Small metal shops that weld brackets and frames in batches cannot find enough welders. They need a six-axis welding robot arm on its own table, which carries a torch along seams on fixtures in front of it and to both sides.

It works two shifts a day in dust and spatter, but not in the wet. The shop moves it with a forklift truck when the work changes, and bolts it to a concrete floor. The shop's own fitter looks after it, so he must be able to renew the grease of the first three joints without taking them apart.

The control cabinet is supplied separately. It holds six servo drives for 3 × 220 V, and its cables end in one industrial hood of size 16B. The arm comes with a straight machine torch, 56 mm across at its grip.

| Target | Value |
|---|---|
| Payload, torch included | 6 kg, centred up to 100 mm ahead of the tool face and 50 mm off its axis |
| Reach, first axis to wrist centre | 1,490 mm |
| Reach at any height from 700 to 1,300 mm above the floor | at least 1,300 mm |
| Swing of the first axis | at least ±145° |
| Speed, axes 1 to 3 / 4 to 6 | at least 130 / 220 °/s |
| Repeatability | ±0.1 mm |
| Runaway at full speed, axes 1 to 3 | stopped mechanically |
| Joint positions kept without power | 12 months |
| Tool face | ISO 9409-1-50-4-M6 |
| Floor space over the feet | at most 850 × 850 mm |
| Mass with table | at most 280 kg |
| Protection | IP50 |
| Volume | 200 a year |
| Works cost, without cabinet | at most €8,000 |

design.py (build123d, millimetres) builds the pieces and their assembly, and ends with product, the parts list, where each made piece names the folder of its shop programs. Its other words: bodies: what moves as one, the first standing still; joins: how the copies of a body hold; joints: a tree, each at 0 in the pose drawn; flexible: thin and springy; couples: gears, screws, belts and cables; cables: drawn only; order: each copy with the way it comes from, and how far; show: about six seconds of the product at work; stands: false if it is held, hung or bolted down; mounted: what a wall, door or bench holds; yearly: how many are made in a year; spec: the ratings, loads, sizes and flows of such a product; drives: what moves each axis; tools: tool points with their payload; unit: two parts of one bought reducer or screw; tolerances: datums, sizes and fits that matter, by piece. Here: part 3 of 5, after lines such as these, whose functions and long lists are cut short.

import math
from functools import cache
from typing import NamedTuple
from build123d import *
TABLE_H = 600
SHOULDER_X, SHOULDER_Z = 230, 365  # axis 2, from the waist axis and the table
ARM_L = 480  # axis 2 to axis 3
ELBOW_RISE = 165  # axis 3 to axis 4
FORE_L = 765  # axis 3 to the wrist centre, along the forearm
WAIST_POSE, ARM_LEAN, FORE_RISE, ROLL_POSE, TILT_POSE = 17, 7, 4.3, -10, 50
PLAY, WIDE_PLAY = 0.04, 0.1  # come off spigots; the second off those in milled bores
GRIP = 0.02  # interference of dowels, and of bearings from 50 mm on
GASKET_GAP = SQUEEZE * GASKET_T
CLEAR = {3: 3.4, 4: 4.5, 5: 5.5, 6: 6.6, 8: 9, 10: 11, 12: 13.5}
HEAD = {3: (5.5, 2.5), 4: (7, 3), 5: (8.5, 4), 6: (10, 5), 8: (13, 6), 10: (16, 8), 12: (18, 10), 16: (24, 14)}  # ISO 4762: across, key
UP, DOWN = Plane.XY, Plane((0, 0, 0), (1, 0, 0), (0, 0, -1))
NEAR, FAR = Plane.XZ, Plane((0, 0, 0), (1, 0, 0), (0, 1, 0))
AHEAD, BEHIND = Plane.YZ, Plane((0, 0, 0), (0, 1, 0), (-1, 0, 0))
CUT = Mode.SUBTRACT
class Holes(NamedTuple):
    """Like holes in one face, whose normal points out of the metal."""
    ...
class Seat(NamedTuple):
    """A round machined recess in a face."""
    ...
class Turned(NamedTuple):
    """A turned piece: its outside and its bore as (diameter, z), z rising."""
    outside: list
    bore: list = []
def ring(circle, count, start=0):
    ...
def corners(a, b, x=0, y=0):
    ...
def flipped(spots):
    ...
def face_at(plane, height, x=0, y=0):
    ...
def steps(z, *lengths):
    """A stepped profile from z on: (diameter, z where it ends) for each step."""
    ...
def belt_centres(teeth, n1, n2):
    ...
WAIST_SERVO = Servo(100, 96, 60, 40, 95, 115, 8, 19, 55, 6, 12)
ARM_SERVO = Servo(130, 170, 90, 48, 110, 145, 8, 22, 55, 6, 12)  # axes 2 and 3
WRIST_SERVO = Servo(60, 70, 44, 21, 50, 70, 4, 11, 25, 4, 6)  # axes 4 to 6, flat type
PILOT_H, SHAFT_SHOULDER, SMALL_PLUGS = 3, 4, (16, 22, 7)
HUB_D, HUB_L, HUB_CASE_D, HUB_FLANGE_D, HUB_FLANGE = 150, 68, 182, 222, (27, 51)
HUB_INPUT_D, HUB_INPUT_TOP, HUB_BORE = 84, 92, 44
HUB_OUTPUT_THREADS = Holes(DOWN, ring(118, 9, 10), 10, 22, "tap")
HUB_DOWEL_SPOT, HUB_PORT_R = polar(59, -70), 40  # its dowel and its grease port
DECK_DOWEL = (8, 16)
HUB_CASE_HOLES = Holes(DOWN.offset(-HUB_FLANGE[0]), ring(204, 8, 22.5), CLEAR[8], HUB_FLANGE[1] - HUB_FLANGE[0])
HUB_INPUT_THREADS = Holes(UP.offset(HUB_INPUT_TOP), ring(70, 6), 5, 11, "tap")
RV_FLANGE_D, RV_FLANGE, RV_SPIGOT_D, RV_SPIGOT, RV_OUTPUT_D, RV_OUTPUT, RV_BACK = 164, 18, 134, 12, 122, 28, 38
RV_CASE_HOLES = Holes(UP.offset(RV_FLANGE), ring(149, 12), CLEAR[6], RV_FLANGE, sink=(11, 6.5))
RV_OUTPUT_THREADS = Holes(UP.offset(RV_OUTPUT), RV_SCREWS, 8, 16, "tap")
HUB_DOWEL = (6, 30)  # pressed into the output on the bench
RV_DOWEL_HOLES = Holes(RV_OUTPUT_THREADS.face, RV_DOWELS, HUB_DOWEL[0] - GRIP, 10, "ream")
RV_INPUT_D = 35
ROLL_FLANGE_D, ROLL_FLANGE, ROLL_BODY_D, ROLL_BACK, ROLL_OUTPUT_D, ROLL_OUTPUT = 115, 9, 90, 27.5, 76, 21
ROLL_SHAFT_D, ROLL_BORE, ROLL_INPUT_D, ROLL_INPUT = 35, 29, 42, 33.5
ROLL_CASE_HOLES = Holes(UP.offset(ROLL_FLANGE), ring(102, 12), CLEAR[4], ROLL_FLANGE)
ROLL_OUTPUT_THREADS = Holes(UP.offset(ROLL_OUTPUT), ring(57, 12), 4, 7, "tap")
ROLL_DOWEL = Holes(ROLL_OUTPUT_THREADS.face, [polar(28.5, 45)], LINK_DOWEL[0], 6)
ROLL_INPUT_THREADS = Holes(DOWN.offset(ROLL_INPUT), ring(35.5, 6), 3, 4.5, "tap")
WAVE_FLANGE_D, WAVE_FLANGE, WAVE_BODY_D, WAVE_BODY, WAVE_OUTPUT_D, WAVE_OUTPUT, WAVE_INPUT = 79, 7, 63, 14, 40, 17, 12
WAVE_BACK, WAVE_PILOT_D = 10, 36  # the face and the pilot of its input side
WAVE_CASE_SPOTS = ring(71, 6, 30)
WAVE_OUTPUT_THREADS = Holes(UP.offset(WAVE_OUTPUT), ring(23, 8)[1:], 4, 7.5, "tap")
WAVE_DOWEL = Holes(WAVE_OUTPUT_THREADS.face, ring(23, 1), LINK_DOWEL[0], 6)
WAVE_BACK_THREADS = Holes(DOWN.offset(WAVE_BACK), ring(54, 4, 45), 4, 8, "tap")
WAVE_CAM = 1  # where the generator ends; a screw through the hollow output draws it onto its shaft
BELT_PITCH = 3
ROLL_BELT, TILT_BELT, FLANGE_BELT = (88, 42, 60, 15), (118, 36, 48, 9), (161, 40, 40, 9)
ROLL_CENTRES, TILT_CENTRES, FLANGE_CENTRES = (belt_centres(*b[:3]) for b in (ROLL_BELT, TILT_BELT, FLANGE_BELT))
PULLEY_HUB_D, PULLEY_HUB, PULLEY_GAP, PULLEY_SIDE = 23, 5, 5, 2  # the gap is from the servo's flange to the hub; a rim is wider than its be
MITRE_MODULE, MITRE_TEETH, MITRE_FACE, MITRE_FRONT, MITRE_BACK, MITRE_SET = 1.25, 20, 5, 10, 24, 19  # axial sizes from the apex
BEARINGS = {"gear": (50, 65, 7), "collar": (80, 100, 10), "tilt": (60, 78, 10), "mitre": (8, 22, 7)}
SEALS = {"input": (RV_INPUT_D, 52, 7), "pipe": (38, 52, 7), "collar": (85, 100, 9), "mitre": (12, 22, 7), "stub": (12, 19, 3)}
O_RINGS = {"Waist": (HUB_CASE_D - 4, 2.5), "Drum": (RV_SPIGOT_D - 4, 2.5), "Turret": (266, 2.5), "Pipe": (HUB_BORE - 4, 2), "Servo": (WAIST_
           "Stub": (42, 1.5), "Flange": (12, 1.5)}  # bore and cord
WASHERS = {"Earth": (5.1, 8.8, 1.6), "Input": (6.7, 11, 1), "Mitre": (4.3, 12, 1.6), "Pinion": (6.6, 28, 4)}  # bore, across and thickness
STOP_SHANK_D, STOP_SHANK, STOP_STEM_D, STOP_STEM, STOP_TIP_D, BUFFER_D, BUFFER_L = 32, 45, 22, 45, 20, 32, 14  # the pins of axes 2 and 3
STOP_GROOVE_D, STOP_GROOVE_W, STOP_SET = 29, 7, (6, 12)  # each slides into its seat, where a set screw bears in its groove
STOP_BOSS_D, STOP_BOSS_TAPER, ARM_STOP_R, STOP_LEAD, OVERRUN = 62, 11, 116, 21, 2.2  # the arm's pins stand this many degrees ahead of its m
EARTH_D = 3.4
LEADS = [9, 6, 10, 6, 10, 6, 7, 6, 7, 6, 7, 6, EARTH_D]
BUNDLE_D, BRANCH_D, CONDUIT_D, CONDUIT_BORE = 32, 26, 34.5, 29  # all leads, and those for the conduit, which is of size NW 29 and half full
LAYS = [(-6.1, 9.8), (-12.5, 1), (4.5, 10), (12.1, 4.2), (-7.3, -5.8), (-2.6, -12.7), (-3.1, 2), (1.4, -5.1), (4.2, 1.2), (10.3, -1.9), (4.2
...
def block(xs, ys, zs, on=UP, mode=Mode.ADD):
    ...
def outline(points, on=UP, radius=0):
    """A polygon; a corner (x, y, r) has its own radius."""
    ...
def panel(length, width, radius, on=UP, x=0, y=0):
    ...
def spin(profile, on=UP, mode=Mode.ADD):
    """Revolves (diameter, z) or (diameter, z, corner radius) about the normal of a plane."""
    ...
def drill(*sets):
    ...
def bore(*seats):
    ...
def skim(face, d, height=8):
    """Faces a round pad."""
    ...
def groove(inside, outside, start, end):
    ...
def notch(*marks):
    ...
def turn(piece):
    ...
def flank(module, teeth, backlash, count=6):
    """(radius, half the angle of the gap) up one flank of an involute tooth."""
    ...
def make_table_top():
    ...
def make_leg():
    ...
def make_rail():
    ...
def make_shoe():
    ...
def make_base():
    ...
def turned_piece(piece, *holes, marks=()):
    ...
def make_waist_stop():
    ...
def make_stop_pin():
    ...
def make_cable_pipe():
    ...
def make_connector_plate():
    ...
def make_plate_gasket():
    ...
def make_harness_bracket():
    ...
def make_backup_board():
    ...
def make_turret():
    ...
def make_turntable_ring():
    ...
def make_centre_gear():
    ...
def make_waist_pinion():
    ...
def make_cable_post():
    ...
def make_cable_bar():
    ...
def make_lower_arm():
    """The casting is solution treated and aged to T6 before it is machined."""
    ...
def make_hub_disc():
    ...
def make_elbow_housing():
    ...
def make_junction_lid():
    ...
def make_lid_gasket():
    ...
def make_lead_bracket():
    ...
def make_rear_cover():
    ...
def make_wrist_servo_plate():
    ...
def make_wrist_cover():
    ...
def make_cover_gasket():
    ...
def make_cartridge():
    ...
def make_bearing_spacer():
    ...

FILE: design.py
def flatted(piece, flats, *holes):
    with BuildPart() as shaft:
        turn(piece)
        for flat in flats:
            block((SPINDLE_FLAT, SPINDLE_D), (-SPINDLE_D, SPINDLE_D), flat, mode=CUT)
        drill(*holes)
    return shaft.part


def make_mitre_spindle():
    return flatted(SPINDLE, SPINDLE_FLATS, *SPINDLE_THREADS)


def make_tilt_stub():
    return flatted(STUB, STUB_FLATS, *STUB_THREADS)


def make_tool_flange():
    with BuildPart() as flange:
        turn(FLANGE)
        groove(*FLANGE_GROOVE)
        drill(*FLANGE_HOLES, FLANGE_PORT)
        notch(FLANGE_MARK)
    return flange.part


def make_torch_adapter():
    with BuildPart() as adapter:
        turn(ADAPTER)
        block((-TONGUE_W / 2, TONGUE_W / 2), (-FLANGE_D, FLANGE_D), (ADAPTER_X - TONGUE, ADAPTER_X), mode=CUT)
        drill(*ADAPTER_HOLES)
    return adapter.part


def clamp_outline():
    with BuildSketch() as plan:
        Circle(CLAMP_D / 2)
        with Locations((0, 0)):
            Rectangle(TORCH_OFFSET + 12, CLAMP_ARM, align=(Align.MAX, Align.CENTER))
            Rectangle(CLAMP_EAR_W, CLAMP_EAR, align=(Align.CENTER, Align.MIN))
        fillet(plan.vertices().filter_by(lambda v: abs(math.hypot(v.X, v.Y) - CLAMP_D / 2) < 0.01 and v.X < CLAMP_D / 2 - 1), 7)
    return plan.sketch.face()


def make_torch_clamp():
    with BuildPart() as clamp:
        extrude(clamp_outline(), amount=CLAMP_T / 2, both=True)
        skim(CLAMP_ROOT, 100, 40)
        half = (TONGUE_W - WIDE_PLAY) / 2
        for xs in ((half, CLAMP_ARM), (-CLAMP_ARM, -half)):
            block(xs, (-CLAMP_T, CLAMP_T), (-TONGUE - 0.5, 0), CLAMP_ROOT, CUT)
        bore(Seat(UP.offset(CLAMP_T / 2), TORCH_D, CLAMP_T))
        block((-SLIT / 2, SLIT / 2), (0, CLAMP_EAR), (-CLAMP_T, CLAMP_T), mode=CUT)
        drill(CLAMP_HOLES, EAR_HOLE, EAR_THREAD)
    return clamp.part


# ================================================================ bought parts
def hex_socket(key, top, depth):
    with BuildSketch(UP.offset(top)) as socket:
        RegularPolygon(key / 2, 6, major_radius=False)
    extrude(socket.sketch, amount=-depth, mode=CUT)


@cache
def cap_screw(d, length):
    head, key = HEAD[d]
    with BuildPart() as screw:
        tip = min(0.12 * d, 0.6)
        spin([(0, -length), (d - 2 * tip, -length), (d, tip - length), (d, 0), (head, 0), (head, 0.9 * d), (0.9 * head, d), (0, d)])
        hex_socket(key, d, 0.55 * d)
    return screw.part


def button_screw(d, length):
    head, height, key = 1.9 * d, 0.55 * d, 0.625 * d
    with BuildPart() as screw:
        tip = min(0.12 * d, 0.6)
        spin([(0, -length), (d - 2 * tip, -length), (d, tip - length), (d, 0), (head, 0), (head, 0.2 * height), (0.8 * head, 0.7 * height, 0.6 * d), (1.3 * key, height), (0, height)])
        hex_socket(key, height, 0.6 * height)
    return screw.part


@cache
def set_screw(d, length):
    with BuildPart() as screw:
        tip = min(0.12 * d, 0.6)
        spin([(0, -length), (d - 2 * tip, -length), (d, tip - length), (d, 0), (0, 0)])
        hex_socket(d / 2, 0, 0.4 * length)
    return screw.part


@cache
def dowel(d, length):
    with BuildPart() as pin:
        rod(d, 0, length)
        chamfer(pin.edges().filter_by(GeomType.CIRCLE), 0.6)
    return pin.part


@cache
def o_ring(use):
    """Drawn free, about its middle plane."""
    inside, cord = O_RINGS[use]
    with BuildPart() as seal:
        Torus((inside + cord) / 2, cord / 2)
    return seal.part


@cache
def washer(use):
    inside, outside, thickness = WASHERS[use]
    with BuildPart() as disc:
        spin(steps(0, (outside, thickness)) + steps(thickness, (inside, 0)))
    return disc.part


@cache
def bearing_rings(use):
    """The balls of a thin-section bearing are drawn as one bead on the inner ring"""
    inside, outside, width = BEARINGS[use]
    race, pitch_r, ball_r = inside + 0.32 * (outside - inside), (inside + outside) / 4, 0.14 * (outside - inside)
    thin = use != "mitre"
    with BuildPart() as inner:
        spin(steps(0, (race, width)) + steps(width, (inside, 0)))
        if thin:
            with Locations((0, 0, width / 2)):
                Torus(pitch_r, ball_r)
    with BuildPart() as outer:
        spin(steps(0, (outside, width)) + steps(width, (race + 0.5, 0)))
        if thin:
            with Locations((0, 0, width / 2)):
                Torus(pitch_r, ball_r + PLAY, mode=CUT)
    return inner.part, outer.part


@cache
def shaft_seal(use):
    inside, outside, width = SEALS[use]
    room = outside - inside
    section = [(0.93, 0), (1, 0.1), (1, 0.9), (0.93, 1), (0.74, 1), (0.72, 0.28), (0.34, 0.28), (0.36, 0.88), (0.23, 0.95), (0, 0.72), (0.2, 0.28), (0.2, 0)]
    with BuildPart() as seal:
        spin([(inside + a * room, b * width) for a, b in section])
    return seal.part


def standoff(d, length, flats, stud):
    with BuildPart() as pillar:
        with BuildSketch():
            RegularPolygon(flats / 2, 6, major_radius=False)
        extrude(amount=length)
        rod(d, -stud, 0)
        rod(d, length - 1.7 * d, length, mode=CUT)
    return pillar.part


def make_conduit_gland():
    """Its bore is the conduit's own, so that the made-up leads pass."""
    with BuildPart() as gland:
        spin([(0, -GLAND_STUD), *steps(-GLAND_STUD, (GLAND_THREAD, 0), (GLAND_D, GLAND_L - 8)), (GLAND_D - 3, GLAND_L), (0, GLAND_L)])
        rod(CONDUIT_BORE, -GLAND_STUD, GLAND_L, mode=CUT)
        rod(CONDUIT_D + 0.5, 10, GLAND_L, mode=CUT)
    return gland.part


def make_conduit_tee():
    """Two halves that snap shut round the conduits and the branching lead, drawn as one"""
    (width, length, height), run, branch = TEE_FOOT, face_at(NEAR, 0, 0, TEE_H), face_at(BEHIND, 0, 0, -TEE_H)
    with BuildPart() as tee:
        extrude(panel(width, length, 5), amount=height)
        rod(TEE_D, -TEE_L / 2, TEE_L / 2, run)
        rod(12, 0, TEE_BRANCH, branch)
        rod(CONDUIT_BORE, -TEE_L / 2, TEE_L / 2, run, CUT)
        for start in (-TEE_L / 2, TEE_L / 2 - TEE_SOCKET):
            rod(CONDUIT_D, start, start + TEE_SOCKET, run, CUT)
        rod(EARTH_D + 1, 0, TEE_BRANCH, branch, CUT)
        drill(TEE_THREADS)
    return tee.part


def lock_nut(thread, across):
    with BuildPart() as nut:
        spin(steps(0, (across, NUT_T)) + steps(NUT_T, (thread, 0)))
    return nut.part


def make_pipe_grommet():
    return turned_piece(Turned(steps(-12, (DECK_PASSAGE.d + 0.1, 0), (DECK_PASSAGE.d + 8, 2)), steps(-12, (PIPE_BORE, 2))))


def foam_wrap(across, lays, leads):
    """One turn of foam tape, as the leads press into it."""
    with BuildPart() as wrap:
        with BuildSketch():
            Circle(across / 2)
            Circle(across / 2 - FOAM_T, mode=CUT)
            for lay, d in zip(lays, leads):
                with Locations(lay):
                    Circle(d / 2, mode=CUT)
        extrude(amount=-FOAM_W)
    return wrap.part


def make_felt_strip():
    inside, _, start, end = FELT_GROOVE
    with BuildPart() as strip:
        spin(steps(start, (RECESS_D + 0.6, end)) + steps(end, (inside, start)))
    return strip.part


def tie_loop(d, on=UP):
    spin(steps(-2, (d + 2, 2)) + steps(2, (d, -2)), on)


def make_cable_tie(d):
    with BuildPart() as tie:
        tie_loop(d)
        block((-3, 3), (d / 2 + 0.5, d / 2 + 5), (-2, 3))
    return tie.part


def make_post_tie():
    """A figure of eight round the harness and the post, which stands along x."""
    span = math.hypot(*POST_AT)
    with BuildPart() as tie:
        tie_loop(BUNDLE_D)
        tie_loop(POST_D, face_at(UP, 0, span))
        block((BUNDLE_D / 2 + 0.5, span - POST_D / 2 - 0.5), (-1, 1), (-2, 2))
        block((BUNDLE_D / 2 + 6, BUNDLE_D / 2 + 12), (-2.5, 2.5), (-2.5, 2.5))
    return tie.part


@cache
def clip_parts(use):
    """Band and lining of a P-clip, about its screw; the leads run along y. Its two ends are drawn shut, as one"""
    clip = CLIPS[use]
    loop, half = face_at(NEAR, 0, -clip.reach, clip.height), clip.width / 2
    with BuildPart() as band:
        with BuildSketch(loop):
            Circle(clip.height)
            with Locations((0, -clip.height)):
                Rectangle(clip.reach + half, 2 * clip.band, align=Align.MIN)
            Circle(clip.height - clip.band, mode=CUT)
        extrude(amount=half, both=True)
        fillet(band.edges().filter_by(Axis.Z).group_by(Axis.X)[-1], 0.8 * half)
        rod(clip.screw + 0.4, 0, 2 * clip.band, mode=CUT)
    with BuildPart() as lining:
        spin(steps(-half - 1, (clip.d + 2 * clip.lining, half + 1)) + steps(half + 1, (clip.d, -half - 1)), loop)
    return band.part, lining.part


@cache
def coupler_parts(name):
    """Receptacle and plug, z from the panel's outside; without their contacts, and the ring drawn as one with the plug"""
    c, mouth = COUPLERS[name], COUPLER_NOSE - 8
    flange, room = c.mount + COUPLER_RIM, c.thread - 3
    if "Elbow" in name:  # screwed into the wall; the others go through the bracket from behind, and have a nut
        shell = steps(-c.back, (c.mount - 3, -GLAND_STUD), (c.mount, 0), (flange, NUT_T))
    else:
        shell = steps(-c.back, (c.across - 2, -BRACKET_T - 3), (flange, -BRACKET_T), (c.mount, NUT_T))
    keys = [Plane(Rot(0, 0, angle)) for angle in (0, c.coding)]
    with BuildPart() as receptacle:
        turn(Turned(shell + steps(NUT_T, (c.thread, COUPLER_NOSE)), steps(mouth, (room, COUPLER_NOSE))))
        for key in keys:
            block((room / 2 - 0.8, room / 2 + 0.5), (-0.6, 0.6), (mouth, COUPLER_NOSE - 1), key)
    with BuildPart() as plug:
        turn(Turned(steps(mouth - 1, (c.across, COUPLER_NOSE + 6), (c.across - 2, c.front - 10), (c.across - 4, c.front))))
        rod(c.thread, mouth - 1, COUPLER_NOSE, mode=CUT)
        rod(room - 0.1, mouth + 0.5, COUPLER_NOSE)
        for key in keys:
            block((room / 2 - 0.9, room / 2), (-0.7, 0.7), (mouth, COUPLER_NOSE), key, CUT)
    return receptacle.part, plug.part


def cell_parts():
    """Panel holder, its screw cap and the cell, from the outside of the plate."""
    mouth = CELL_L - HOLDER_L + 4
    with BuildPart() as holder:
        turn(Turned(steps(-HOLDER_L, (HOLDER_THREAD, 0), (HOLDER_THREAD + 6, 3), (HOLDER_THREAD, mouth)), steps(mouth - CELL_L, (CELL_D + 0.6, mouth))))
    with BuildPart() as cap:
        spin([(0, mouth), *steps(mouth, (HOLDER_THREAD, 3.5)), (HOLDER_THREAD + 6, 3.5), (HOLDER_THREAD + 6, mouth + 3, 2), (0, mouth + 3)])
    with BuildPart() as cell:
        rod(CELL_D, mouth - CELL_L, mouth)
    return holder.part, cap.part, cell.part


def make_circlip():
    inner, width, lug, gap = CIRCLIP_GROOVE[0] / 2, 7.4, 8.6, 9.3
    with BuildPart() as clip:
        with BuildSketch():
            with Locations((0, 0.2 * width)):
                Circle(inner + 0.8 * width)
            with Locations((0, -inner)):
                Rectangle(gap + 12, 2 * lug)
            Circle(inner + lug, mode=Mode.INTERSECT)
            Circle(inner, mode=CUT)
            Rectangle(gap, 2 * inner, align=(Align.CENTER, Align.MAX), mode=CUT)
            with Locations([(side * (gap / 2 + 3), 3.5 - inner - lug) for side in (1, -1)]):
                Circle(1.5, mode=CUT)
        extrude(amount=CIRCLIP_T)
    return clip.part


def make_mitre_circlip():
    outer, width, lug, gap = MITRE_GROOVE[1] / 2, 2.5, 4.2, 5.1
    with BuildPart() as clip:
        with BuildSketch():
            Circle(outer + width)
            with Locations((0, -0.2 * width)):
                Circle(outer - 0.8 * width, mode=CUT)
            with Locations((0, -outer)):
                Rectangle(gap + 8, 2 * lug)
            Circle(outer, mode=Mode.INTERSECT)
            Rectangle(gap, 2 * outer, align=(Align.CENTER, Align.MAX), mode=CUT)
            with Locations([(side * (gap / 2 + 2), lug - outer - 1.5) for side in (1, -1)]):
                Circle(1, mode=CUT)
        extrude(amount=MITRE_CLIP_T)
    return clip.part


def make_grease_nipple():
    with BuildPart() as nipple:
        spin([(0, -7), (10, -7), (10, 0), (9, 0), (9, 12), (4.6, 14), (4.6, 16), (6.5, 18), (4.5, 21), (0, 21)])
        with BuildSketch():
            RegularPolygon(6, 6, major_radius=False)
        extrude(amount=7)
    return nipple.part


def make_stop_buffer():
    return turned_piece(Turned(steps(STOP_STEM - BUFFER_L, (BUFFER_D, STOP_STEM)), steps(STOP_STEM - BUFFER_L, (STOP_TIP_D - 0.4, STOP_STEM))))


def make_stop_cushion():
    length, thickness = STOP_CUSHION
    with BuildPart() as cushion:
        block((0, thickness), (-TONGUE_T / 2, TONGUE_T / 2), (0, length))
    return cushion.part


def make_earth_lug():
    with BuildPart() as lug:
        rod(9.5, 0, LUG_T)
        block((0, 8), (-1.7, 1.7), (0, LUG_T))
        rod(4, 6.5, LUG_L, face_at(AHEAD, 0, 0, LUG_AXIS))
        rod(5.3, 0, LUG_T, mode=CUT)
    return lug.part


def make_conduit_clip():
    """The conduit runs along x, and snaps in from above."""
    with BuildPart() as clip:
        block((-10, 10), (-13, 13), (0, CLIP_H / 2))
        rod(CONDUIT_D + 7, -10, 10, face_at(AHEAD, 0, 0, CLIP_H))
        rod(CONDUIT_D, -10, 10, face_at(AHEAD, 0, 0, CLIP_H), CUT)
        block((-10, 10), (-0.4 * CONDUIT_D, 0.4 * CONDUIT_D), (CLIP_H, 2 * CLIP_H), mode=CUT)
        drill(Holes(UP.offset(CLIP_H), [(0, 0)], CLEAR[5], CLIP_H, sink=(9.5, CLIP_H - CLIP_FOOT)))
    return clip.part


SOCKET_HOLES = Holes(UP.offset(SOCKET_FOOT), SOCKET_THREADS.spots, CLEAR[4], SOCKET_FOOT)


def make_connector_socket():
    with BuildPart() as socket:
        extrude(panel(SOCKET_L + 20, SOCKET_W, 4), amount=SOCKET_FOOT)
        extrude(panel(SOCKET_L, SOCKET_W, 4), amount=SOCKET_H)
        extrude(panel(SOCKET_CUT[0] - 4, SOCKET_CUT[1] - 4, 2, UP.offset(-8)), amount=SOCKET_H + 16)  # contact insert
        for end in (1, -1):  # the two locking levers
            for side in (NEAR, FAR):
                up = 1 if side is NEAR else -1
                lever = [(end * 12, up * 10), (end * 44, up * 12), (end * 45, up * 26), (end * 30, up * 42), (end * 18, up * 42)]
                extrude(outline(lever, side.offset(SOCKET_W / 2 + 0.5), 4), amount=2.5)
                rod(9, SOCKET_W / 2 - 1, SOCKET_W / 2 + 5, face_at(side, 0, end * 24, up * 17))
        drill(SOCKET_HOLES)
    return socket.part


def make_connector_hood():
    with BuildPart() as hood:
        extrude(panel(SOCKET_L, SOCKET_W, 4, UP.offset(SOCKET_H)), amount=HOOD_H, taper=1)
        fillet(hood.faces().sort_by(Axis.Z)[-1].edges(), 3)
        extrude(panel(SOCKET_CUT[0] - 3.8, SOCKET_CUT[1] - 3.8, 2, UP.offset(SOCKET_H)), amount=8.5, mode=CUT)
        extrude(panel(56, 20, 3, NEAR, 29 - SOCKET_L / 2, HOOD_ENTRY + 3), amount=SOCKET_W / 2 + 1.5, both=True)  # swell of the cable's room
        entry = face_at(BEHIND, 0, 0, -HOOD_ENTRY)
        spin([(0, 40), (38, 40), (38, SOCKET_L / 2 + 3, 2), (0, SOCKET_L / 2 + 3)], entry)
    return hood.part


def make_hood_gland():
    with BuildPart() as nut:
        spin([(0, 0), (37, 0), (37, 8), (32, 24), (0, 24)])
    return nut.part


def servo_holes(s):
    return Holes(DOWN.offset(s.flange), ring(s.circle, 4, 45), CLEAR[s.screw], s.flange)


@cache
def servo(s):
    """Stator, rotor, brake and encoder of an AC servo; the shaft points up from the flange at z = 0."""
    half, room, disc, neck = s.frame / 2, 0.6 * s.frame, -0.66 * s.body, s.shaft + 6 * (s is WAIST_SERVO)
    nook = s.circle / math.sqrt(8) - HEAD[s.screw][0] / 2 - 1.5
    arm = [(half, -nook, 1.5), (half, nook, 1.5), (nook, nook, 0.7 * HEAD[s.screw][0])]
    cross = [(*Vector(x, y).rotate(Axis.Z, 90 * k),)[:2] + (r,) for k in range(4) for x, y, r in arm]
    with BuildPart() as stator:
        extrude(panel(s.frame, s.frame, s.frame / 12), amount=-s.flange)
        extrude(outline(cross), amount=-s.body)
        for seam in (-s.flange - 0.12 * s.body, -0.88 * s.body):  # joints of the end shields
            with BuildSketch(UP.offset(seam)):
                Rectangle(s.frame + 2, s.frame + 2)
                Rectangle(s.frame - 1.6, s.frame - 1.6, mode=CUT)
            extrude(amount=1, mode=CUT)
        rod(s.pilot - PLAY, 0, PILOT_H)
        if s.frame > 60:
            rod(0.26 * s.frame, half - 2, 0.65 * s.frame, face_at(AHEAD, 0, 0, 0.15 * s.frame - s.body))  # power plug
        rod(room, -s.body, -s.flange, mode=CUT)
        rod(neck + 0.1, -s.flange, PILOT_H, mode=CUT)
        drill(servo_holes(s))
    with BuildPart() as rotor:
        rod(s.shaft - 0.01, -s.body - 6, s.shaft_l)
        rod(neck - 0.01, -s.flange, SHAFT_SHOULDER)
        rod(room - 1, disc + 6, -s.flange - 0.2)  # magnets
        rod(room - 6, disc, disc + 2.5)  # brake disc
        rod(s.cap_d - 14, -s.body - 6, -s.body - 5)  # code disc
        block((0, s.shaft / 2 + 0.38 * s.key), (-s.key / 2, s.key / 2), (s.shaft_l * 0.3, s.shaft_l - 2))
        if s is not WRIST_SERVO:
            drill(ROTOR_THREAD)
    with BuildPart() as brake:
        rod(room, -s.body, disc - 0.2)
        rod(s.shaft + 0.1, -s.body, disc, mode=CUT)
    with BuildPart() as encoder:
        end = -s.body - s.cap
        spin([(0, end), (s.cap_d - 2, end, s.cap_d / 14), (s.cap_d, -s.body - 4), (s.cap_d + 4, -s.body - 3), (s.cap_d + 4, -s.body), (0, -s.body)])
        if s.frame > 60:
            spin([(0, 0), (0.25 * s.frame, 0), (0.25 * s.frame, 0.5 * s.frame), (0.15 * s.frame, 0.6 * s.frame), (0, 0.6 * s.frame)], face_at(AHEAD, 0, 0, end + s.cap / 2))  # encoder plug
        else:
            extrude(panel(*SMALL_PLUGS[:2], 2, UP.offset(end)), amount=-SMALL_PLUGS[2])  # keyed power and encoder plugs, side by side
        rod(s.cap_d - 8, -s.body - 7, -s.body, mode=CUT)
        rod(s.cap_d - 8, end + 3, -s.body - 8.6, mode=CUT)
        rod(6, -s.body - 9, -s.body, mode=CUT)  # the sensor board lies between the two rooms
    return stator.part, rotor.part, brake.part, encoder.part


ROTOR_THREAD = Holes(UP.offset(ARM_SERVO.shaft_l), [(0, 0)], 6, 14, "tap")
INPUT_GEAR_L = ARM_SERVO.shaft_l + 44
HUB_CORD_Z, RV_CORD_Z = HUB_FLANGE[1] + 10, -7  # O-rings on the reducers' spigots


def make_input_gear():
    with BuildPart() as gear:
        spin([(0, PILOT_H + 0.5), *steps(PILOT_H + 0.5, (RV_INPUT_D, ARM_SERVO.shaft_l + 5)), (RV_INPUT_D - 3, ARM_SERVO.shaft_l + 9), *steps(ARM_SERVO.shaft_l + 9, (18, INPUT_GEAR_L)), (0, INPUT_GEAR_L)])
        rod(ARM_SERVO.shaft, 0, ARM_SERVO.shaft_l, mode=CUT)
        block((0, ARM_SERVO.shaft / 2 + 2.8), (-ARM_SERVO.key / 2, ARM_SERVO.key / 2), (0, ARM_SERVO.shaft_l), mode=CUT)
        rod(CLEAR[6], 0, INPUT_GEAR_L, mode=CUT)
    return gear.part


def cord_groove(d, z):
    groove(d - 4, d + 1, z - CORD_GROOVE_W / 2, z + CORD_GROOVE_W / 2)


def waist_reducer():
    with BuildPart() as case:
        turn(Turned(steps(6, (HUB_CASE_D - PLAY, HUB_FLANGE[0]), (HUB_FLANGE_D, HUB_FLANGE[1]), (HUB_CASE_D - PLAY, HUB_L + 2)), steps(6, (HUB_D + 0.1, 24), (HUB_D + 12.1, 52), (HUB_D + 0.1, HUB_L + 2))))
        cord_groove(HUB_CASE_D, HUB_CORD_Z)
        drill(HUB_CASE_HOLES)
    with BuildPart() as carrier:
        turn(Turned(steps(0, (HUB_D - PLAY, 24.1), (HUB_D + 12, 51.9), (HUB_D - PLAY, HUB_L)), steps(0, (HUB_BORE, 19.9), (60.1, HUB_L))))
        rod(2 * HUB_PORT_R + 10, 14, 19.9, mode=CUT)  # grease room
        drill(HUB_OUTPUT_THREADS, Holes(DOWN, flipped(DECK_SLOT.spots), DECK_DOWEL[0] - GRIP, DECK_DOWEL[1] / 2, "ream"), Holes(DOWN, flipped(DRAIN_PORT.spots), DRAIN_PORT.d, 15))
    with BuildPart() as shaft:
        turn(Turned(steps(20, (60, HUB_L + 6), (HUB_INPUT_D - PLAY, HUB_INPUT_TOP)), steps(20, (HUB_BORE, HUB_INPUT_TOP))))
        drill(HUB_INPUT_THREADS)
    return case.part, carrier.part, shaft.part

def arm_reducer():
    with BuildPart() as case:
        turn(Turned(steps(-RV_BACK, (RV_SPIGOT_D - 8, -RV_SPIGOT), (RV_SPIGOT_D - PLAY, 0), (RV_FLANGE_D, RV_FLANGE), (RV_SPIGOT_D, RV_OUTPUT - 4)),
                    steps(-RV_BACK, (100.1, -26), (112.1, 10), (RV_OUTPUT_D + 0.1, RV_OUTPUT - 4))))
        cord_groove(RV_SPIGOT_D, RV_CORD_Z)
        drill(RV_CASE_HOLES)
    with BuildPart() as carrier:
        turn(Turned(steps(-RV_BACK, (100, -25.9), (112, 10.1), (RV_OUTPUT_D - PLAY, RV_OUTPUT))))
        rod(19, -RV_BACK, 0, mode=CUT)
        drill(RV_OUTPUT_THREADS, RV_DOWEL_HOLES, Holes(RV_OUTPUT_THREADS.face, ARM_GREASE[0].spots, 6, RV_OUTPUT + RV_BACK))
    return case.part, carrier.part


def roll_reducer():
    with BuildPart() as case:
        turn(Turned(steps(-ROLL_BACK, (ROLL_BODY_D - PLAY, 0), (ROLL_FLANGE_D, ROLL_FLANGE), (ROLL_BODY_D, ROLL_OUTPUT - 3)),
                    steps(-ROLL_BACK, (ROLL_SHAFT_D + 0.1, -20), (66, 2), (ROLL_OUTPUT_D + 0.1, ROLL_OUTPUT - 3))))
        drill(ROLL_CASE_HOLES)
    with BuildPart() as output:
        turn(Turned(steps(-18, (65.6, 2.2), (ROLL_OUTPUT_D - PLAY, ROLL_OUTPUT)), steps(-18, (63.6, 4), (ROLL_SHAFT_D + 0.1, ROLL_OUTPUT))))
        drill(ROLL_OUTPUT_THREADS, ROLL_DOWEL)
    with BuildPart() as generator:
        turn(Turned(steps(-ROLL_INPUT, (ROLL_INPUT_D - PLAY, -ROLL_BACK - 0.4), (ROLL_SHAFT_D, -17), (63.2, -8), (ROLL_SHAFT_D, ROLL_OUTPUT + 1)), steps(-ROLL_INPUT, (ROLL_BORE, ROLL_OUTPUT + 1))))
        drill(ROLL_INPUT_THREADS._replace(kind="through"))
    return case.part, output.part, generator.part


def wave_reducer():
    with BuildPart() as case:
        turn(Turned(steps(-WAVE_INPUT, (WAVE_PILOT_D - PLAY, -WAVE_BACK), (WAVE_BODY_D - PLAY, -WAVE_FLANGE), (WAVE_FLANGE_D, 0), (WAVE_BODY_D - PLAY, WAVE_BODY)),
                    steps(-WAVE_INPUT, (19, -WAVE_BACK), (16.1, -6), (46, 9), (WAVE_OUTPUT_D + 0.1, WAVE_BODY))))
        drill(Holes(UP, WAVE_CASE_SPOTS, CLEAR[4], WAVE_FLANGE), WAVE_BACK_THREADS)
    with BuildPart() as output:
        turn(Turned(steps(-5.8, (45.8, 8.9), (WAVE_OUTPUT_D - PLAY, WAVE_OUTPUT)), steps(-5.8, (43.8, 6), (10, WAVE_OUTPUT))))
        drill(WAVE_OUTPUT_THREADS, WAVE_DOWEL)
    with BuildPart() as generator:
        turn(Turned(steps(-WAVE_INPUT, (SHOULDER_D, 1 - WAVE_INPUT), (16, -5.8), (43.6, WAVE_CAM))))
        flat_bore(-WAVE_INPUT, END_L + 0.5 - WAVE_INPUT)
        rod(CLEAR[4], -WAVE_INPUT, WAVE_CAM, mode=CUT)
    return case.part, output.part, generator.part


def flat_bore(start, end):
    with BuildSketch(UP.offset(start)) as hole:
        Circle(SPINDLE_D / 2)
        with Locations((SPINDLE_FLAT + 0.02, 0)):
            Rectangle(2, SPINDLE_D, align=(Align.MIN, Align.CENTER), mode=CUT)
    extrude(hole.sketch, amount=end - start, mode=CUT)


def set_screw_at(z, r, angle=0):
    """The plane of a radial set screw's top."""
    return Plane(Rot(0, 0, angle) * face_at(AHEAD, r, 0, z).location)


def rim_length(belt):
    return belt[3] + 2 * PULLEY_SIDE


def pulley_rim(teeth, start, length, flange=0):
    """HTD 3M teeth, plain or between two flanges of that thickness."""
    across = teeth * BELT_PITCH / math.pi - 0.76
    if flange:
        rod(across + 4, start, start + flange)
        rod(across + 4, start + length - flange, start + length)
    groove = outline([(0.3, 1), (-1.28, 0.92, 0.8), (-1.28, -0.92, 0.8), (0.3, -1)])
    with BuildSketch(UP.offset(start + flange)) as rim:
        Circle(across / 2)
        with PolarLocations(across / 2, teeth):
            add(groove, mode=CUT)
    extrude(rim.sketch, amount=length - 2 * flange)


PULLEY_THREAD = Holes(set_screw_at(PULLEY_HUB / 2, PULLEY_HUB_D / 2, 90), [(0, 0)], 3, (PULLEY_HUB_D - WRIST_SERVO.shaft) / 2 + 0.5, "tap through")


def servo_pulley(belt):
    length = PULLEY_HUB + rim_length(belt)
    with BuildPart() as wheel:
        rod(PULLEY_HUB_D, 0, PULLEY_HUB)
        pulley_rim(belt[1], PULLEY_HUB, rim_length(belt), flange=1)
        rod(WRIST_SERVO.shaft, 0, length, mode=CUT)
        block((0, WRIST_SERVO.shaft / 2 + 1.8), (-WRIST_SERVO.key / 2, WRIST_SERVO.key / 2), (0, length), mode=CUT)
        drill(PULLEY_THREAD)
    return wheel.part


def driven_pulley(belt, shoulder, end, cup):
    """z is that of its shaft, on whose shoulder it sits; the washer bears at 'end'."""
    with BuildPart() as wheel:
        pulley_rim(belt[2], RIM_AT, rim_length(belt))
        rod(cup, RIM_AT, shoulder, mode=CUT)
        flat_bore(shoulder, end)
        rod(SHOULDER_D + 2, end, end + rim_length(belt), mode=CUT)
    return wheel.part


ROLL_PULLEY_X = ROLL_SERVO_X + PULLEY_GAP + PULLEY_HUB
ROLL_PULLEY_HOLES = Holes(DOWN.offset(-2.5), ROLL_INPUT_THREADS.spots, CLEAR[3], 12)


def make_roll_pulley():
    seat, length = ROLL_X - ROLL_INPUT - ROLL_PULLEY_X, rim_length(ROLL_BELT)
    with BuildPart() as wheel:
        pulley_rim(ROLL_BELT[2], 0, length)
        spin([(0, 0), *steps(0, (43, 2.5), (ROLL_BORE, seat), (ROLL_INPUT_D, length)), (0, length)], mode=CUT)
        drill(ROLL_PULLEY_HOLES)
    return wheel.part


def timing_belt(teeth, n1, n2, width):
    """Round a servo's pulley and one along x; z is from the servo's flange."""
    centres, r1, r2 = belt_centres(teeth, n1, n2), n1 * BELT_PITCH / math.tau, n2 * BELT_PITCH / math.tau
    a = math.asin((r1 - r2) / centres)
    run = centres * math.cos(a)

    def along(s, h):
        if s < run:
            return (r1 + h) * math.sin(a) + s * math.cos(a), (r1 + h) * math.cos(a) - s * math.sin(a)
        if (s := s - run) < r2 * (math.pi - 2 * a):
            return centres + (r2 + h) * math.sin(a + s / r2), (r2 + h) * math.cos(a + s / r2)
        if (s := s - r2 * (math.pi - 2 * a)) < run:
            return centres + (r2 + h) * math.sin(a) - s * math.cos(a), -(r2 + h) * math.cos(a) - s * math.sin(a)
        return (r1 + h) * math.sin(a - (s - run) / r1), -(r1 + h) * math.cos(a - (s - run) / r1)

    tooth = [(-1.1, -0.38), (-0.55, -1.45), (0.55, -1.45), (1.1, -0.38)]
    inside = [along((k + 0.5) * BELT_PITCH + u, h) for k in range(teeth) for u, h in tooth]
    p, q = along(0, 0.8), along(run, 0.8)
    with BuildPart() as belt:
        with BuildLine() as back:
            Line(p, q)
            ThreePointArc(q, (centres + r2 + 0.8, 0), (q[0], -q[1]))
            Line((q[0], -q[1]), (p[0], -p[1]))
            ThreePointArc((p[0], -p[1]), (-r1 - 0.8, 0), p)
        extrude(Face(back.wire(), [Wire.make_polygon(inside)]).moved(Pos(0, 0, PULLEY_GAP + PULLEY_HUB + PULLEY_SIDE)), amount=width, dir=(0, 0, 1))
    return belt.part


MITRE_THREAD = Holes(set_screw_at(MITRE_SET, 10), [(0, 0)], 4, 7, "tap through")


def make_mitre_gear():
    """Straight teeth on a 45 degree cone with its apex at the origin."""
    m, lean = MITRE_MODULE, math.sqrt(0.5)
    cone = m * MITRE_TEETH * lean
    toe = 1 - MITRE_FACE / cone
    at = lambda h, f=1: (2 * f * (cone + h) * lean, f * (cone - h) * lean)
    side = [(r - cone, a * r) for r, a in flank(m, MITRE_TEETH / lean, 0.14, 4)]
    gap = [Vector(at(h)[0] / 2, w, at(h)[1]) for h, w in side + flipped(side)[::-1]]
    with BuildPart() as cutter:
        loft([Face(Wire.make_polygon([p * f for p in gap])) for f in (toe - 0.1, 1.05)], ruled=True)
    with BuildPart() as gear:
        spin([(0, MITRE_FRONT), (at(-2, toe)[0], MITRE_FRONT), at(m, toe), at(m), at(-2.5), (20, at(-2.5)[1]), (20, MITRE_BACK - 1), *steps(MITRE_BACK - 1, (12, MITRE_BACK)), (0, MITRE_BACK)])
        with Locations([Rot(0, 0, 360 * k / MITRE_TEETH) for k in range(MITRE_TEETH)]):
            add(cutter.part, mode=CUT)
        rod(SPINDLE_D, 0, MITRE_BACK, mode=CUT)
        drill(MITRE_THREAD)
    return gear.part


def torch_parts():
    with BuildPart() as body:
        spin([(0, TORCH_TIP + 9), (29, TORCH_TIP + 9), (32, -108, 40), (45, -78, 40), (51, -24), (TORCH_D, -22), (TORCH_D, CLAMP_T / 2), (63, CLAMP_T / 2), (66, 40, 60), (62, TORCH_TOP - 10), (0, TORCH_TOP - 10)])
    with BuildPart() as cap:
        spin([(0, TORCH_TOP - 10), (64, TORCH_TOP - 10), (64, TORCH_TOP, 6), (0, TORCH_TOP)])
    with BuildPart() as nozzle:
        spin([(16, TORCH_TIP), (32, TORCH_TIP, 2), (32, TORCH_TIP + 9), (16, TORCH_TIP + 9)])
    return body.part, cap.part, nozzle.part


# ================================================================ where the links stand
BASE = Pos(0, 0, TABLE_H)
TABLE = Pos(TABLE_X, 0, 0)
PLATE = BASE * SLOPE.offset(GASKET_GAP).location
SOCKET = PLATE * Pos(0, 0, PLATE_T)
BOARD = PLATE * Pos(0, BOARD_Y, -BOARD_LIFT) * DOWN.location
HOLDER = SOCKET * Pos(*HOLDER_AT)
HARNESS_BRACKET = PLATE * HARNESS_BRACKET_THREADS.face.location
WAIST_STOP = BASE * STOP_THREADS.face.location
TURRET = BASE * Rot(0, 0, WAIST_POSE)
ARM = TURRET * Pos(SHOULDER_X, 0, SHOULDER_Z) * Rot(0, -ARM_LEAN, 0)
ELBOW = ARM * Pos(0, 0, ARM_L) * Rot(0, ARM_LEAN - FORE_RISE, 0) * Pos(0, 0, ELBOW_RISE)
FOREARM = ELBOW * Rot(ROLL_POSE, 0, 0)
WRIST = FOREARM * Pos(FORE_L, 0, 0)
TILT = WRIST * Rot(0, TILT_POSE, 0)
ELBOW_AXIS, FORE_AXIS, NOSE, CROSS = ELBOW * AHEAD.location, FOREARM * AHEAD.location, TILT * AHEAD.location, TILT * FAR.location
CLAMP = NOSE * Pos(0, 0, ADAPTER_X - TONGUE) * Rot(180, 0, 0) * CLAMP_ROOT.location.inverse()
POST_PLACE = TURRET * Pos(*POST_AT, PAD_Z)
BAR = POST_PLACE * Pos(0, POST_FLAT, BAR_Z) * FAR.location
CLIP = BAR * CLIP_THREAD.seats()[0] * Rot(0, 0, -CLIP_HEADING)
# Earth lugs, each under its own screw: one for the lead that comes, one for each lead that goes on
LUGS = {name: [link * seat * Rot(0, 0, heading) for seat, heading in zip(seats, headings)] for name, link, seats, headings in (
    ("Base", BASE, EARTH_THREAD.seats(), [180]), ("Turret", TURRET, TURRET_EARTH.seats(), [180] * 3), ("Arm", ARM, ARM_EARTH.seats(DISC_T), [160]),
    ("Elbow", ELBOW, PILLAR_FACES.seats(PILLAR_L)[-2:], [180, 180]), ("Wrist", WRIST, WRIST_EARTH.seats(), [180]))}
EARTHS = [at for lugs in LUGS.values() for at in lugs]
STOPS = [ARM * seat.face.location for seat in ARM_STOPS]
TEE = ARM * face_at(NEAR, BEAM_BACK + ARM_WALL, TEE_X, TEE_Z).location
JUNCTION = ELBOW * Pos(JBOX_X, -GLAND_Y) * Rot(0, 0, BUNDLE_HEADING)
BRACKET = ELBOW * BEHIND.offset(PILLAR_L - BULKHEAD_X).location
COUPLER_SEATS = dict(zip(COUPLERS, [ELBOW * holes.seats()[0] for holes in SERVO_LEAD_HOLES] + [BRACKET * seat for seat in COUPLER_HOLES.seats()]))
WRIST_COUPLERS = list(COUPLERS)[2:]
WRIST_PILLAR = WRIST * WRIST_CLIP_THREAD.seats()[0]
HARNESS_CLIP = HARNESS_BRACKET * HARNESS_CLIP_THREAD.seats()[0]
LEAD_CLIPS = [BRACKET * BRACKET_CLIP_THREAD.seats()[0], WRIST_PILLAR * Pos(0, 0, PILLAR_L) * Rot(0, 0, 90)]

# Reducers and servos
HUB_CARRIER, HUB_CASE = BASE * Pos(0, 0, HUB_Z), TURRET * Pos(0, 0, HUB_Z)
RV_CASES = [TURRET * SHOULDER_SEATS[0].face.location, ELBOW * ELBOW_SEATS[0].face.location]
RV_CARRIERS = [ARM * hub * Pos(0, 0, DRUM_NEAR) for hub in ARM_HUBS]
ROLL_CASE, ROLL_OUT = ELBOW_AXIS * Pos(0, 0, ROLL_X), FORE_AXIS * Pos(0, 0, ROLL_X)
TILT_CASE, TILT_OUT = (link * FAR.offset(-WAVE_SEAT).location for link in (WRIST, TILT))
FLANGE_CASE = NOSE * Pos(0, 0, NOSE_L + WAVE_FLANGE)
WAIST_MOTOR = TURRET * WAIST_SERVO_FACE.location * DOWN.location
ARM_MOTORS = [case * Pos(0, 0, -DRUM_NEAR - DRUM_FAR) * Rot(0, 0, 180 + SERVO_TURN) for case in RV_CASES]
SMALL_MOTORS = [ELBOW_AXIS * Pos(0, ROLL_CENTRES, ROLL_SERVO_X), *[WRIST * face_at(plane, WRIST_SIDE, x).location for plane, x, _, _ in WRIST_WINDOWS[:2]]]
SMALL_ENCODERS = [motor * Rot(0, 0, angle) for motor, angle in zip(SMALL_MOTORS, (0, -90, 0))]
SMALL_PULLEYS = [motor * Pos(0, 0, PULLEY_GAP) for motor in SMALL_MOTORS]
STUB_PLACE = WRIST * NEAR.location
SPINDLES = [CROSS * Rot(0, 0, 180 / MITRE_TEETH), NOSE]
PULLEY_WASHERS = [STUB_PLACE * Pos(0, 0, TILT_PULLEY_END), SPINDLES[0] * Pos(0, 0, PULLEY_END)]
PINION_END = WAIST_MOTOR * Pos(0, 0, SHAFT_SHOULDER + PINION_L)
ROLL_PULLEY = ELBOW_AXIS * Pos(0, 0, ROLL_PULLEY_X)
COVERS = [WRIST * plane.offset(WRIST_SIDE).location for plane in (NEAR, FAR)]
INPUT_WASHERS = [motor * Pos(0, 0, INPUT_GEAR_L) for motor in ARM_MOTORS]
MITRE_WASHERS = [spindle * DOWN.offset(-MITRE_FRONT).location for spindle in SPINDLES]
LID = ELBOW * face_at(NEAR, JBOX_Y + GASKET_GAP, JBOX_X, JBOX_Z).location


def on(places, holes, lift=0):
    """Where screws sit in these holes, on one place or several."""
    return [place * seat for place in (places if isinstance(places, list) else [places]) for seat in holes.seats(lift)]


# Socket cap screws, class 12.9: thread, length, body, places. All but the earth screws go in with thread locker, as do the set screws.
BUTTON_HEADS = ["Tilt pulley screw"]  # class 10.9; its low head clears the cover
SCREWS = {
    "Foot bolt": (12, 40, "frame", on(BASE, FOOT_HOLES)),
    "Deck screw": (10, 40, "frame", on(BASE, DECK_HOLES)),
    "Connector plate screw": (5, 16, "frame", on(PLATE, PLATE_HOLES)),
    "Socket screw": (4, 8, "frame", on(SOCKET, SOCKET_HOLES)),
    "Board screw": (3, 6, "frame", [BOARD * Pos(x, y, BOARD_T) for x, y in BOARD_SPOTS]),
    "Stop screw": (10, 35, "frame", on(WAIST_STOP, STOP_HOLES)),
    "Harness bracket screw": (5, 8, "frame", on(HARNESS_BRACKET, HARNESS_BRACKET_HOLES)),
    "Harness clip screw": (6, 10, "frame", [HARNESS_CLIP * Pos(0, 0, 2 * CLIPS["Harness"].band)]),
    "Tee screw": (5, 12, "lower arm", on(ARM, TEE_HOLES)),
    "Lead bracket screw": (5, 10, "elbow", on(BRACKET, BRACKET_HOLES)),
    **{f"{name} clip screw": (5, 8, body, [at * Pos(0, 0, 2 * CLIPS["Lead"].band)]) for name, body, at in zip(("Elbow", "Wrist"), ("elbow", "forearm"), LEAD_CLIPS)},
    **{f"{name} earth screw": (5, length, body, [at * Pos(0, 0, LUG_T + WASHERS["Earth"][2]) for at in LUGS[name]])
       for name, body, length in zip(LUGS, ("frame", "turret", "lower arm", "elbow", "forearm"), (10, 10, 16, 10, 10))},
    "Ring screw": (8, 35, "turret", on(HUB_CASE, HUB_CASE_HOLES)),
    "Stop dog": (STOP_DOG, 16, "turret", on(TURRET, RING_HOLES[2])),
    "Gear screw": (5, 25, "waist input", on(TURRET, GEAR_HOLES)),
    "Turret screw": (8, 30, "turret", on(TURRET, TURRET_HOLES)),
    "Waist servo screw": (8, 25, "turret", on(WAIST_MOTOR, servo_holes(WAIST_SERVO))),
    "Pinion screw": (6, 20, "waist rotor", [PINION_END * Pos(0, 0, WASHERS["Pinion"][2])]),
    "Post screw": (8, 100, "turret", [POST_PLACE * Pos(0, 0, POST_HEAD_Z)]),
    "Cable bar screw": (4, 12, "turret", on(BAR, BAR_HOLES)),
    "Clip screw": (5, 8, "turret", [CLIP * Pos(0, 0, CLIP_FOOT)]),
    "Shoulder case screw": (6, 25, "turret", on(RV_CASES[0], RV_CASE_HOLES)),
    "Shoulder servo screw": (8, 25, "turret", on(ARM_MOTORS[0], servo_holes(ARM_SERVO))),
    "Shoulder gear screw": (6, 55, "shoulder rotor", [INPUT_WASHERS[0] * Pos(0, 0, WASHERS["Input"][2])]),
    "Shoulder hub screw": (8, 35, "lower arm", on(ARM, ARM_HOLES[0], DISC_T)),
    "Elbow hub screw": (8, 35, "lower arm", on(ARM, ARM_HOLES[1], DISC_T)),
    "Elbow case screw": (6, 25, "elbow", on(RV_CASES[1], RV_CASE_HOLES)),
    "Elbow servo screw": (8, 25, "elbow", on(ARM_MOTORS[1], servo_holes(ARM_SERVO))),
    "Elbow gear screw": (6, 55, "elbow rotor", [INPUT_WASHERS[1] * Pos(0, 0, WASHERS["Input"][2])]),
    "Roll case screw": (4, 20, "elbow", on(ROLL_CASE, ROLL_CASE_HOLES)),
    "Roll pulley screw": (3, 16, "roll input", on(ROLL_PULLEY, ROLL_PULLEY_HOLES)),
    "Roll servo screw": (4, 10, "elbow", on(SMALL_MOTORS[0], servo_holes(WRIST_SERVO))),
    "Roll plate screw": (5, 10, "elbow", [SMALL_MOTORS[0] * Pos(*spot) * DOWN.location for spot in ROLL_PLATE_SLOTS]),
    "Collar screw": (5, 16, "elbow", on(ELBOW_AXIS, COLLAR_HOLES)),
    "Lid screw": (5, 12, "elbow", on(LID, LID_HOLES)),
    "Rear cover screw": (4, 12, "elbow", [seat for holes in REAR_HOLES for seat in on(ELBOW, holes)]),
    "Forearm hub screw": (4, 16, "forearm", on(FORE_AXIS, FORE_HUB_HOLES[0])),
    "Liner screw": (3, 8, "forearm", on(FORE_AXIS, LINER_HOLES)),
    "Rear flange screw": (5, 16, "forearm", on(FORE_AXIS, TUBE_HOLES[0])),
    "Front flange screw": (5, 25, "forearm", on(FORE_AXIS, TUBE_HOLES[1])),
    "Tilt case screw": (4, 14, "forearm", on(WRIST, WAVE_THREADS, WAVE_FLANGE)),
    "Input flange screw": (4, 12, "forearm", on(STUB_PLACE, INPUT_FLANGE_HOLES)),
    "Tilt generator screw": (4, 14, "tilt input", [TILT_CASE * Pos(0, 0, WAVE_CAM)]),
    "Tilt pulley screw": (4, 10, "tilt input", [PULLEY_WASHERS[0] * Pos(0, 0, WASHERS["Mitre"][2])]),
    "Cross pulley screw": (4, 10, "cross spindle", [PULLEY_WASHERS[1] * Pos(0, 0, WASHERS["Mitre"][2])]),
    "Flange generator screw": (4, 14, "flange input", [FLANGE_CASE * Pos(0, 0, WAVE_CAM)]),
    "Tilt servo screw": (4, 10, "forearm", on(SMALL_MOTORS[1], servo_holes(WRIST_SERVO))),
    "Flange servo screw": (4, 10, "forearm", on(SMALL_MOTORS[2], servo_holes(WRIST_SERVO))),
    "Wrist plate screw": (4, 12, "forearm", [seat for holes in WRIST_PLATE_THREADS for seat in on(WRIST, holes, MOTOR_PLATE_T)]),
    "Cover screw": (4, 12, "forearm", on(COVERS, COVER_HOLES)),
    "Tilt output screw": (4, 16, "tilt body", [seat * DOWN.location for seat in on(TILT, TILT_HOLES[0], -TILT_HOLES[0].depth)]),
    "Cartridge screw": (4, 20, "tilt body", on([CROSS, NOSE], CARTRIDGE_HOLES)),
    "Cross mitre screw": (4, 8, "cross spindle", [MITRE_WASHERS[0] * Pos(0, 0, WASHERS["Mitre"][2])]),
    "Nose mitre screw": (4, 8, "flange input", [MITRE_WASHERS[1] * Pos(0, 0, WASHERS["Mitre"][2])]),
    "Flange case screw": (4, 14, "tilt body", on(TILT, TILT_HOLES[3], WAVE_FLANGE)),
    "Tool flange screw": (4, 12, "tool", on(NOSE, FLANGE_HOLES[0])),
    "Adapter screw": (6, 14, "tool", on(NOSE, ADAPTER_HOLES[0])),
    "Clamp root screw": (5, 20, "tool", on(CLAMP, CLAMP_HOLES)),
    "Clamp screw": (6, 25, "tool", on(CLAMP, EAR_HOLE)),
}


def screws(name):
    d, length, _, places = SCREWS[name]
    return [place * (button_screw if name in BUTTON_HEADS else cap_screw)(d, length) for place in places]


if __name__ == "__main__":
    leg, rail, shoe = make_leg(), make_rail(), make_shoe()
    waist_case, waist_carrier, waist_input = waist_reducer()
    arm_case, arm_carrier = arm_reducer()
    roll_case, roll_output, roll_generator = roll_reducer()
    wave_case, wave_output, wave_generator = wave_reducer()
    input_gear, mitre_gear, cartridge, spacer, spindle = make_input_gear(), make_mitre_gear(), make_cartridge(), make_bearing_spacer(), make_mitre_spindle()
    wrist_plate, cover, gasket = make_wrist_servo_plate(), make_wrist_cover(), make_cover_gasket()
    board_post, pillar, lug = standoff(3, BOARD_LIFT, 5.5, PLATE_T), standoff(5, PILLAR_L, 8, 9), make_earth_lug()
    stop_pin, stop_buffer, stop_cushion, hub_disc = make_stop_pin(), make_stop_buffer(), make_stop_cushion(), make_hub_disc()
    cable_tie, post_tie, mitre_circlip = make_cable_tie(BRANCH_D), make_post_tie(), make_mitre_circlip()
    coupler_nut = lock_nut(COUPLERS["Tilt power"].mount, COUPLERS["Tilt power"].mount + COUPLER_RIM)
    cell_holder, cell_cap, cell = cell_parts()
    torch_body, torch_cap, torch_nozzle = torch_parts()

    rail_z, shoe_at = TABLE_H - TOP_T - RAIL_H / 2, LEG_AT + SHOE_OUT
    gear_bearing, collar_bearing = TURRET * Pos(0, 0, CHAMBER_Z), Pos(0, 0, JOURNAL_X)
    tilt_bearing = FAR.offset(SUPPORT_AT).location
    grease_ports = [(ARM, ARM_GREASE[0]), (ARM, ARM_GREASE[1]), (TURRET, SHOULDER_THREADS[2]), (ELBOW, ELBOW_THREADS[2]), (TURRET, VENT_THREAD), (NOSE, FLANGE_PORT)]
    link_dowels = [(FORE_AXIS, ROLL_DOWEL.spots, HUB_X), (FORE_AXIS, TUBE_DOWEL_SPOTS, JOINT_X), (FORE_AXIS, TUBE_DOWEL_SPOTS, SLEEVE_X), (TILT_OUT, WAVE_DOWEL.spots, WAVE_OUTPUT), (NOSE, WAVE_DOWEL.spots, OUTPUT_X)]
    input_bearings = [STUB_PLACE * Pos(0, 0, z) for z in (STUB_SEAT, STUB_LIP - BEARINGS["mitre"][2])]
    mitre_bearings = [at * Pos(0, 0, z) for at in (CROSS, NOSE) for z in (MITRE_BACK, CARTRIDGE_LIP - BEARINGS["mitre"][2])]

    assembly = Compound(children=[
        *[TABLE * Rot(0, 0, 90 * k) * Pos(shoe_at, shoe_at) * shoe for k in range(4)],  # Shoe
        *[TABLE * Pos(x, y, SHOE_T + LEG_L / 2) * leg for x, y in corners(LEG_AT, LEG_AT)],  # Leg
        *[TABLE * Rot(0, 0, 90 * k) * Pos(0, LEG_AT, rail_z) * AHEAD.location * rail for k in range(4)],  # Rail
        *[TABLE * Pos(0, y, rail_z) * AHEAD.location * rail for y in (CROSS_RAIL_Y, -CROSS_RAIL_Y)],  # Rail
        TABLE * Pos(0, 0, TABLE_H - TOP_T) * make_table_top(),  # Table top-1
        *[at * dowel(FOOT_DOWELS.d, 2 * TOP_T) for at in on(TABLE * Pos(0, 0, TABLE_H - TOP_T), TOP_DOWELS, -TOP_T)],  # Foot dowel
        BASE * make_base(),  # Base-1
        BASE * make_cable_pipe(),  # Cable pipe-1
        BASE * Pos(0, 0, PIPE_CORD_Z) * o_ring("Pipe"),  # Pipe O-ring-1
        BASE * DECK_PASSAGE.face.location * make_pipe_grommet(),  # Pipe grommet-1
        TURRET * Pos(0, 0, PIPE_TOP) * foam_wrap(PIPE_BORE - 0.1, LAYS, LEADS),  # Pipe foam-1
        on(BASE, DECK_SLOT, -DECK_DOWEL[1] / 2)[0] * dowel(*DECK_DOWEL),  # Deck dowel-1
        on(BASE, DRAIN_THREAD)[0] * set_screw(DRAIN_THREAD.d, 10),  # Drain plug-1
        WAIST_STOP * make_waist_stop(),  # Waist stop-1
        *[WAIST_STOP * Rot(0, 0, angle) * Pos(TONGUE_TIP / 2, 0, -TONGUE_L) * stop_cushion for angle in (0, 180)],  # Stop cushion
        HARNESS_BRACKET * make_harness_bracket(),  # Harness bracket-1
        HARNESS_CLIP * clip_parts("Harness")[0],  # Harness clip band-1
        HARNESS_CLIP * clip_parts("Harness")[1],  # Harness clip lining-1
        *[at * lug for at in EARTHS],  # Earth lug
        *[at * Pos(0, 0, LUG_T) * washer("Earth") for at in EARTHS],  # Earth washer
        *[TURRET * Pos(x, 0, z) * Rot(0, 90 - heading, 0) * cable_tie for x, z, heading in ARCH],  # Cable tie
        *[TURRET * Pos(0, 0, z) * Rot(0, 0, math.degrees(math.atan2(*POST_AT[::-1]))) * post_tie for z in POST_TIES],  # Post tie
        *[at * stop_pin for at in STOPS],  # Stop pin
        *[at * stop_buffer for at in STOPS],  # Stop buffer
        *[at * set_screw(*STOP_SET) for at in on(ARM, ARM_STOP_THREADS, STOP_SET[1] - (STOP_BOSS_D - STOP_GROOVE_D) / 2)],  # Stop set screw
        BASE * SLOPE.location * make_plate_gasket(),  # Plate gasket-1
        PLATE * make_connector_plate(),  # Connector plate-1
        SOCKET * make_connector_socket(),  # Connector socket-1
        SOCKET * make_connector_hood(),  # Connector hood-1
        SOCKET * face_at(BEHIND, SOCKET_L / 2 + 3, 0, -HOOD_ENTRY).location * make_hood_gland(),  # Hood gland-1
        *[at * board_post for at in on(PLATE, BOARD_THREADS)],  # Board standoff
        BOARD * make_backup_board(),  # Backup board-1
        HOLDER * cell_holder,  # Cell holder-1
        HOLDER * DOWN.offset(PLATE_T).location * lock_nut(HOLDER_THREAD, HOLDER_THREAD + 5),  # Holder nut-1
        HOLDER * cell,  # Backup cell-1
        HOLDER * cell_cap,  # Cell cap-1
        HUB_CARRIER * waist_carrier,  # Waist reducer carrier-1
        HUB_CASE * waist_case,  # Waist reducer case-1
        HUB_CASE * waist_input,  # Waist reducer input-1
        HUB_CASE * Pos(0, 0, HUB_CORD_Z) * o_ring("Waist"),  # Waist O-ring-1
        TURRET * make_turntable_ring(),  # Turntable ring-1
        TURRET * make_felt_strip(),  # Felt strip-1
        TURRET * Pos(0, 0, (RING_GROOVE[2] + TURRET_Z) / 2) * o_ring("Turret"),  # Turret O-ring-1
        *[at * dowel(8, 16) for at in on(TURRET, RING_HOLES[3], -8)],  # Turret dowel
        TURRET * make_centre_gear(),  # Centre gear-1
        gear_bearing * bearing_rings("gear")[0],  # Gear bearing inner-1
        gear_bearing * bearing_rings("gear")[1],  # Gear bearing outer-1
        TURRET * make_turret(),  # Turret-1
        TURRET * Pos(0, 0, PAD_Z) * DOWN.location * shaft_seal("pipe"),  # Pipe seal-1
        on(TURRET, NIPPLE_THREAD)[0] * make_grease_nipple(),  # Grease nipple-1
        POST_PLACE * make_cable_post(),  # Cable post-1
        BAR * make_cable_bar(),  # Cable bar-1
        CLIP * make_conduit_clip(),  # Conduit clip-1
        WAIST_MOTOR * Pos(0, 0, (PILOT_H + WAIST_SERVO_SEATS[0].depth) / 2) * o_ring("Servo"),  # Servo O-ring-1
        WAIST_MOTOR * servo(WAIST_SERVO)[0],  # Waist servo stator-1
        WAIST_MOTOR * servo(WAIST_SERVO)[1],  # Waist servo rotor-1
        WAIST_MOTOR * servo(WAIST_SERVO)[2],  # Waist servo brake-1
        WAIST_MOTOR * servo(WAIST_SERVO)[3],  # Waist servo encoder-1
        PINION_END * DOWN.location * make_waist_pinion(),  # Waist pinion-1
        PINION_END * washer("Pinion"),  # Pinion washer-1
        RV_CASES[0] * arm_case,  # Shoulder reducer case-1
        RV_CARRIERS[0] * arm_carrier,  # Shoulder reducer carrier-1
        ARM_MOTORS[0] * input_gear,  # Shoulder input gear-1
        RV_CASES[1] * arm_case,  # Elbow reducer case-1
        RV_CARRIERS[1] * arm_carrier,  # Elbow reducer carrier-1
        ARM_MOTORS[1] * input_gear,  # Elbow input gear-1
        *[at * Pos(0, 0, RV_CORD_Z) * o_ring("Drum") for at in RV_CASES],  # Drum O-ring
        *[at * Pos(0, 0, PILOT_H + 1) * shaft_seal("input") for at in ARM_MOTORS],  # Input seal
        *[at * washer("Input") for at in INPUT_WASHERS],  # Input washer
        *[at * servo(ARM_SERVO)[0] for at in ARM_MOTORS],  # Arm servo stator
        *[at * servo(ARM_SERVO)[1] for at in ARM_MOTORS],  # Arm servo rotor
        *[at * servo(ARM_SERVO)[2] for at in ARM_MOTORS],  # Arm servo brake
        *[at * servo(ARM_SERVO)[3] for at in ARM_MOTORS],  # Arm servo encoder
        ARM * make_lower_arm(),  # Lower arm-1
        TEE * make_conduit_tee(),  # Conduit tee-1
        *[ARM * floor.location * hub_disc for floor in HUB_FLOORS],  # Hub disc
        *[at * dowel(*HUB_DOWEL) for holes in ARM_SLOTS for at in on(ARM, holes, -holes.depth - RV_DOWEL_HOLES.depth)],  # Hub dowel
        *[on(link, seat, seat.sink[1] / 2)[0] * o_ring("Port") for link, seat in zip((ARM, ARM, BASE), PORT_SEATS + [DRAIN_PORT])],  # Port O-ring
        *[on(link, port)[0] * set_screw(8, 8) for link, port in grease_ports],  # Grease plug
        *[on(TILT, port, -1)[0] * set_screw(8, 8) for port in TILT_PORTS],  # Wrist grease plug
        ELBOW * make_elbow_housing(),  # Elbow housing-1
        LID * Pos(0, 0, -GASKET_GAP) * make_lid_gasket(),  # Lid gasket-1
        LID * make_junction_lid(),  # Junction lid-1
        ELBOW_AXIS * make_rear_cover(),  # Rear cover-1
        on(ELBOW, GLAND_HOLE)[0] * make_conduit_gland(),  # Conduit gland-1
        JUNCTION * Pos(0, 0, BOX_TIE_Z + 3) * foam_wrap(CONDUIT_BORE + FOAM_T / 2, BOX_LAYS, LEADS[4:]),  # Conduit foam-1
        JUNCTION * Pos(0, 0, BOX_TIE_Z) * make_cable_tie(CONDUIT_BORE),  # Box tie-1
        BRACKET * make_lead_bracket(),  # Lead bracket-1
        COUPLER_SEATS["Elbow power"] * coupler_parts("Elbow power")[0],  # Elbow power receptacle-1
        COUPLER_SEATS["Elbow power"] * coupler_parts("Elbow power")[1],  # Elbow power plug-1
        COUPLER_SEATS["Elbow encoder"] * coupler_parts("Elbow encoder")[0],  # Elbow encoder receptacle-1
        COUPLER_SEATS["Elbow encoder"] * coupler_parts("Elbow encoder")[1],  # Elbow encoder plug-1
        COUPLER_SEATS["Tilt power"] * coupler_parts("Tilt power")[0],  # Tilt power receptacle-1
        COUPLER_SEATS["Tilt power"] * coupler_parts("Tilt power")[1],  # Tilt power plug-1
        COUPLER_SEATS["Tilt encoder"] * coupler_parts("Tilt encoder")[0],  # Tilt encoder receptacle-1
        COUPLER_SEATS["Tilt encoder"] * coupler_parts("Tilt encoder")[1],  # Tilt encoder plug-1
        COUPLER_SEATS["Flange power"] * coupler_parts("Flange power")[0],  # Flange power receptacle-1
        COUPLER_SEATS["Flange power"] * coupler_parts("Flange power")[1],  # Flange power plug-1
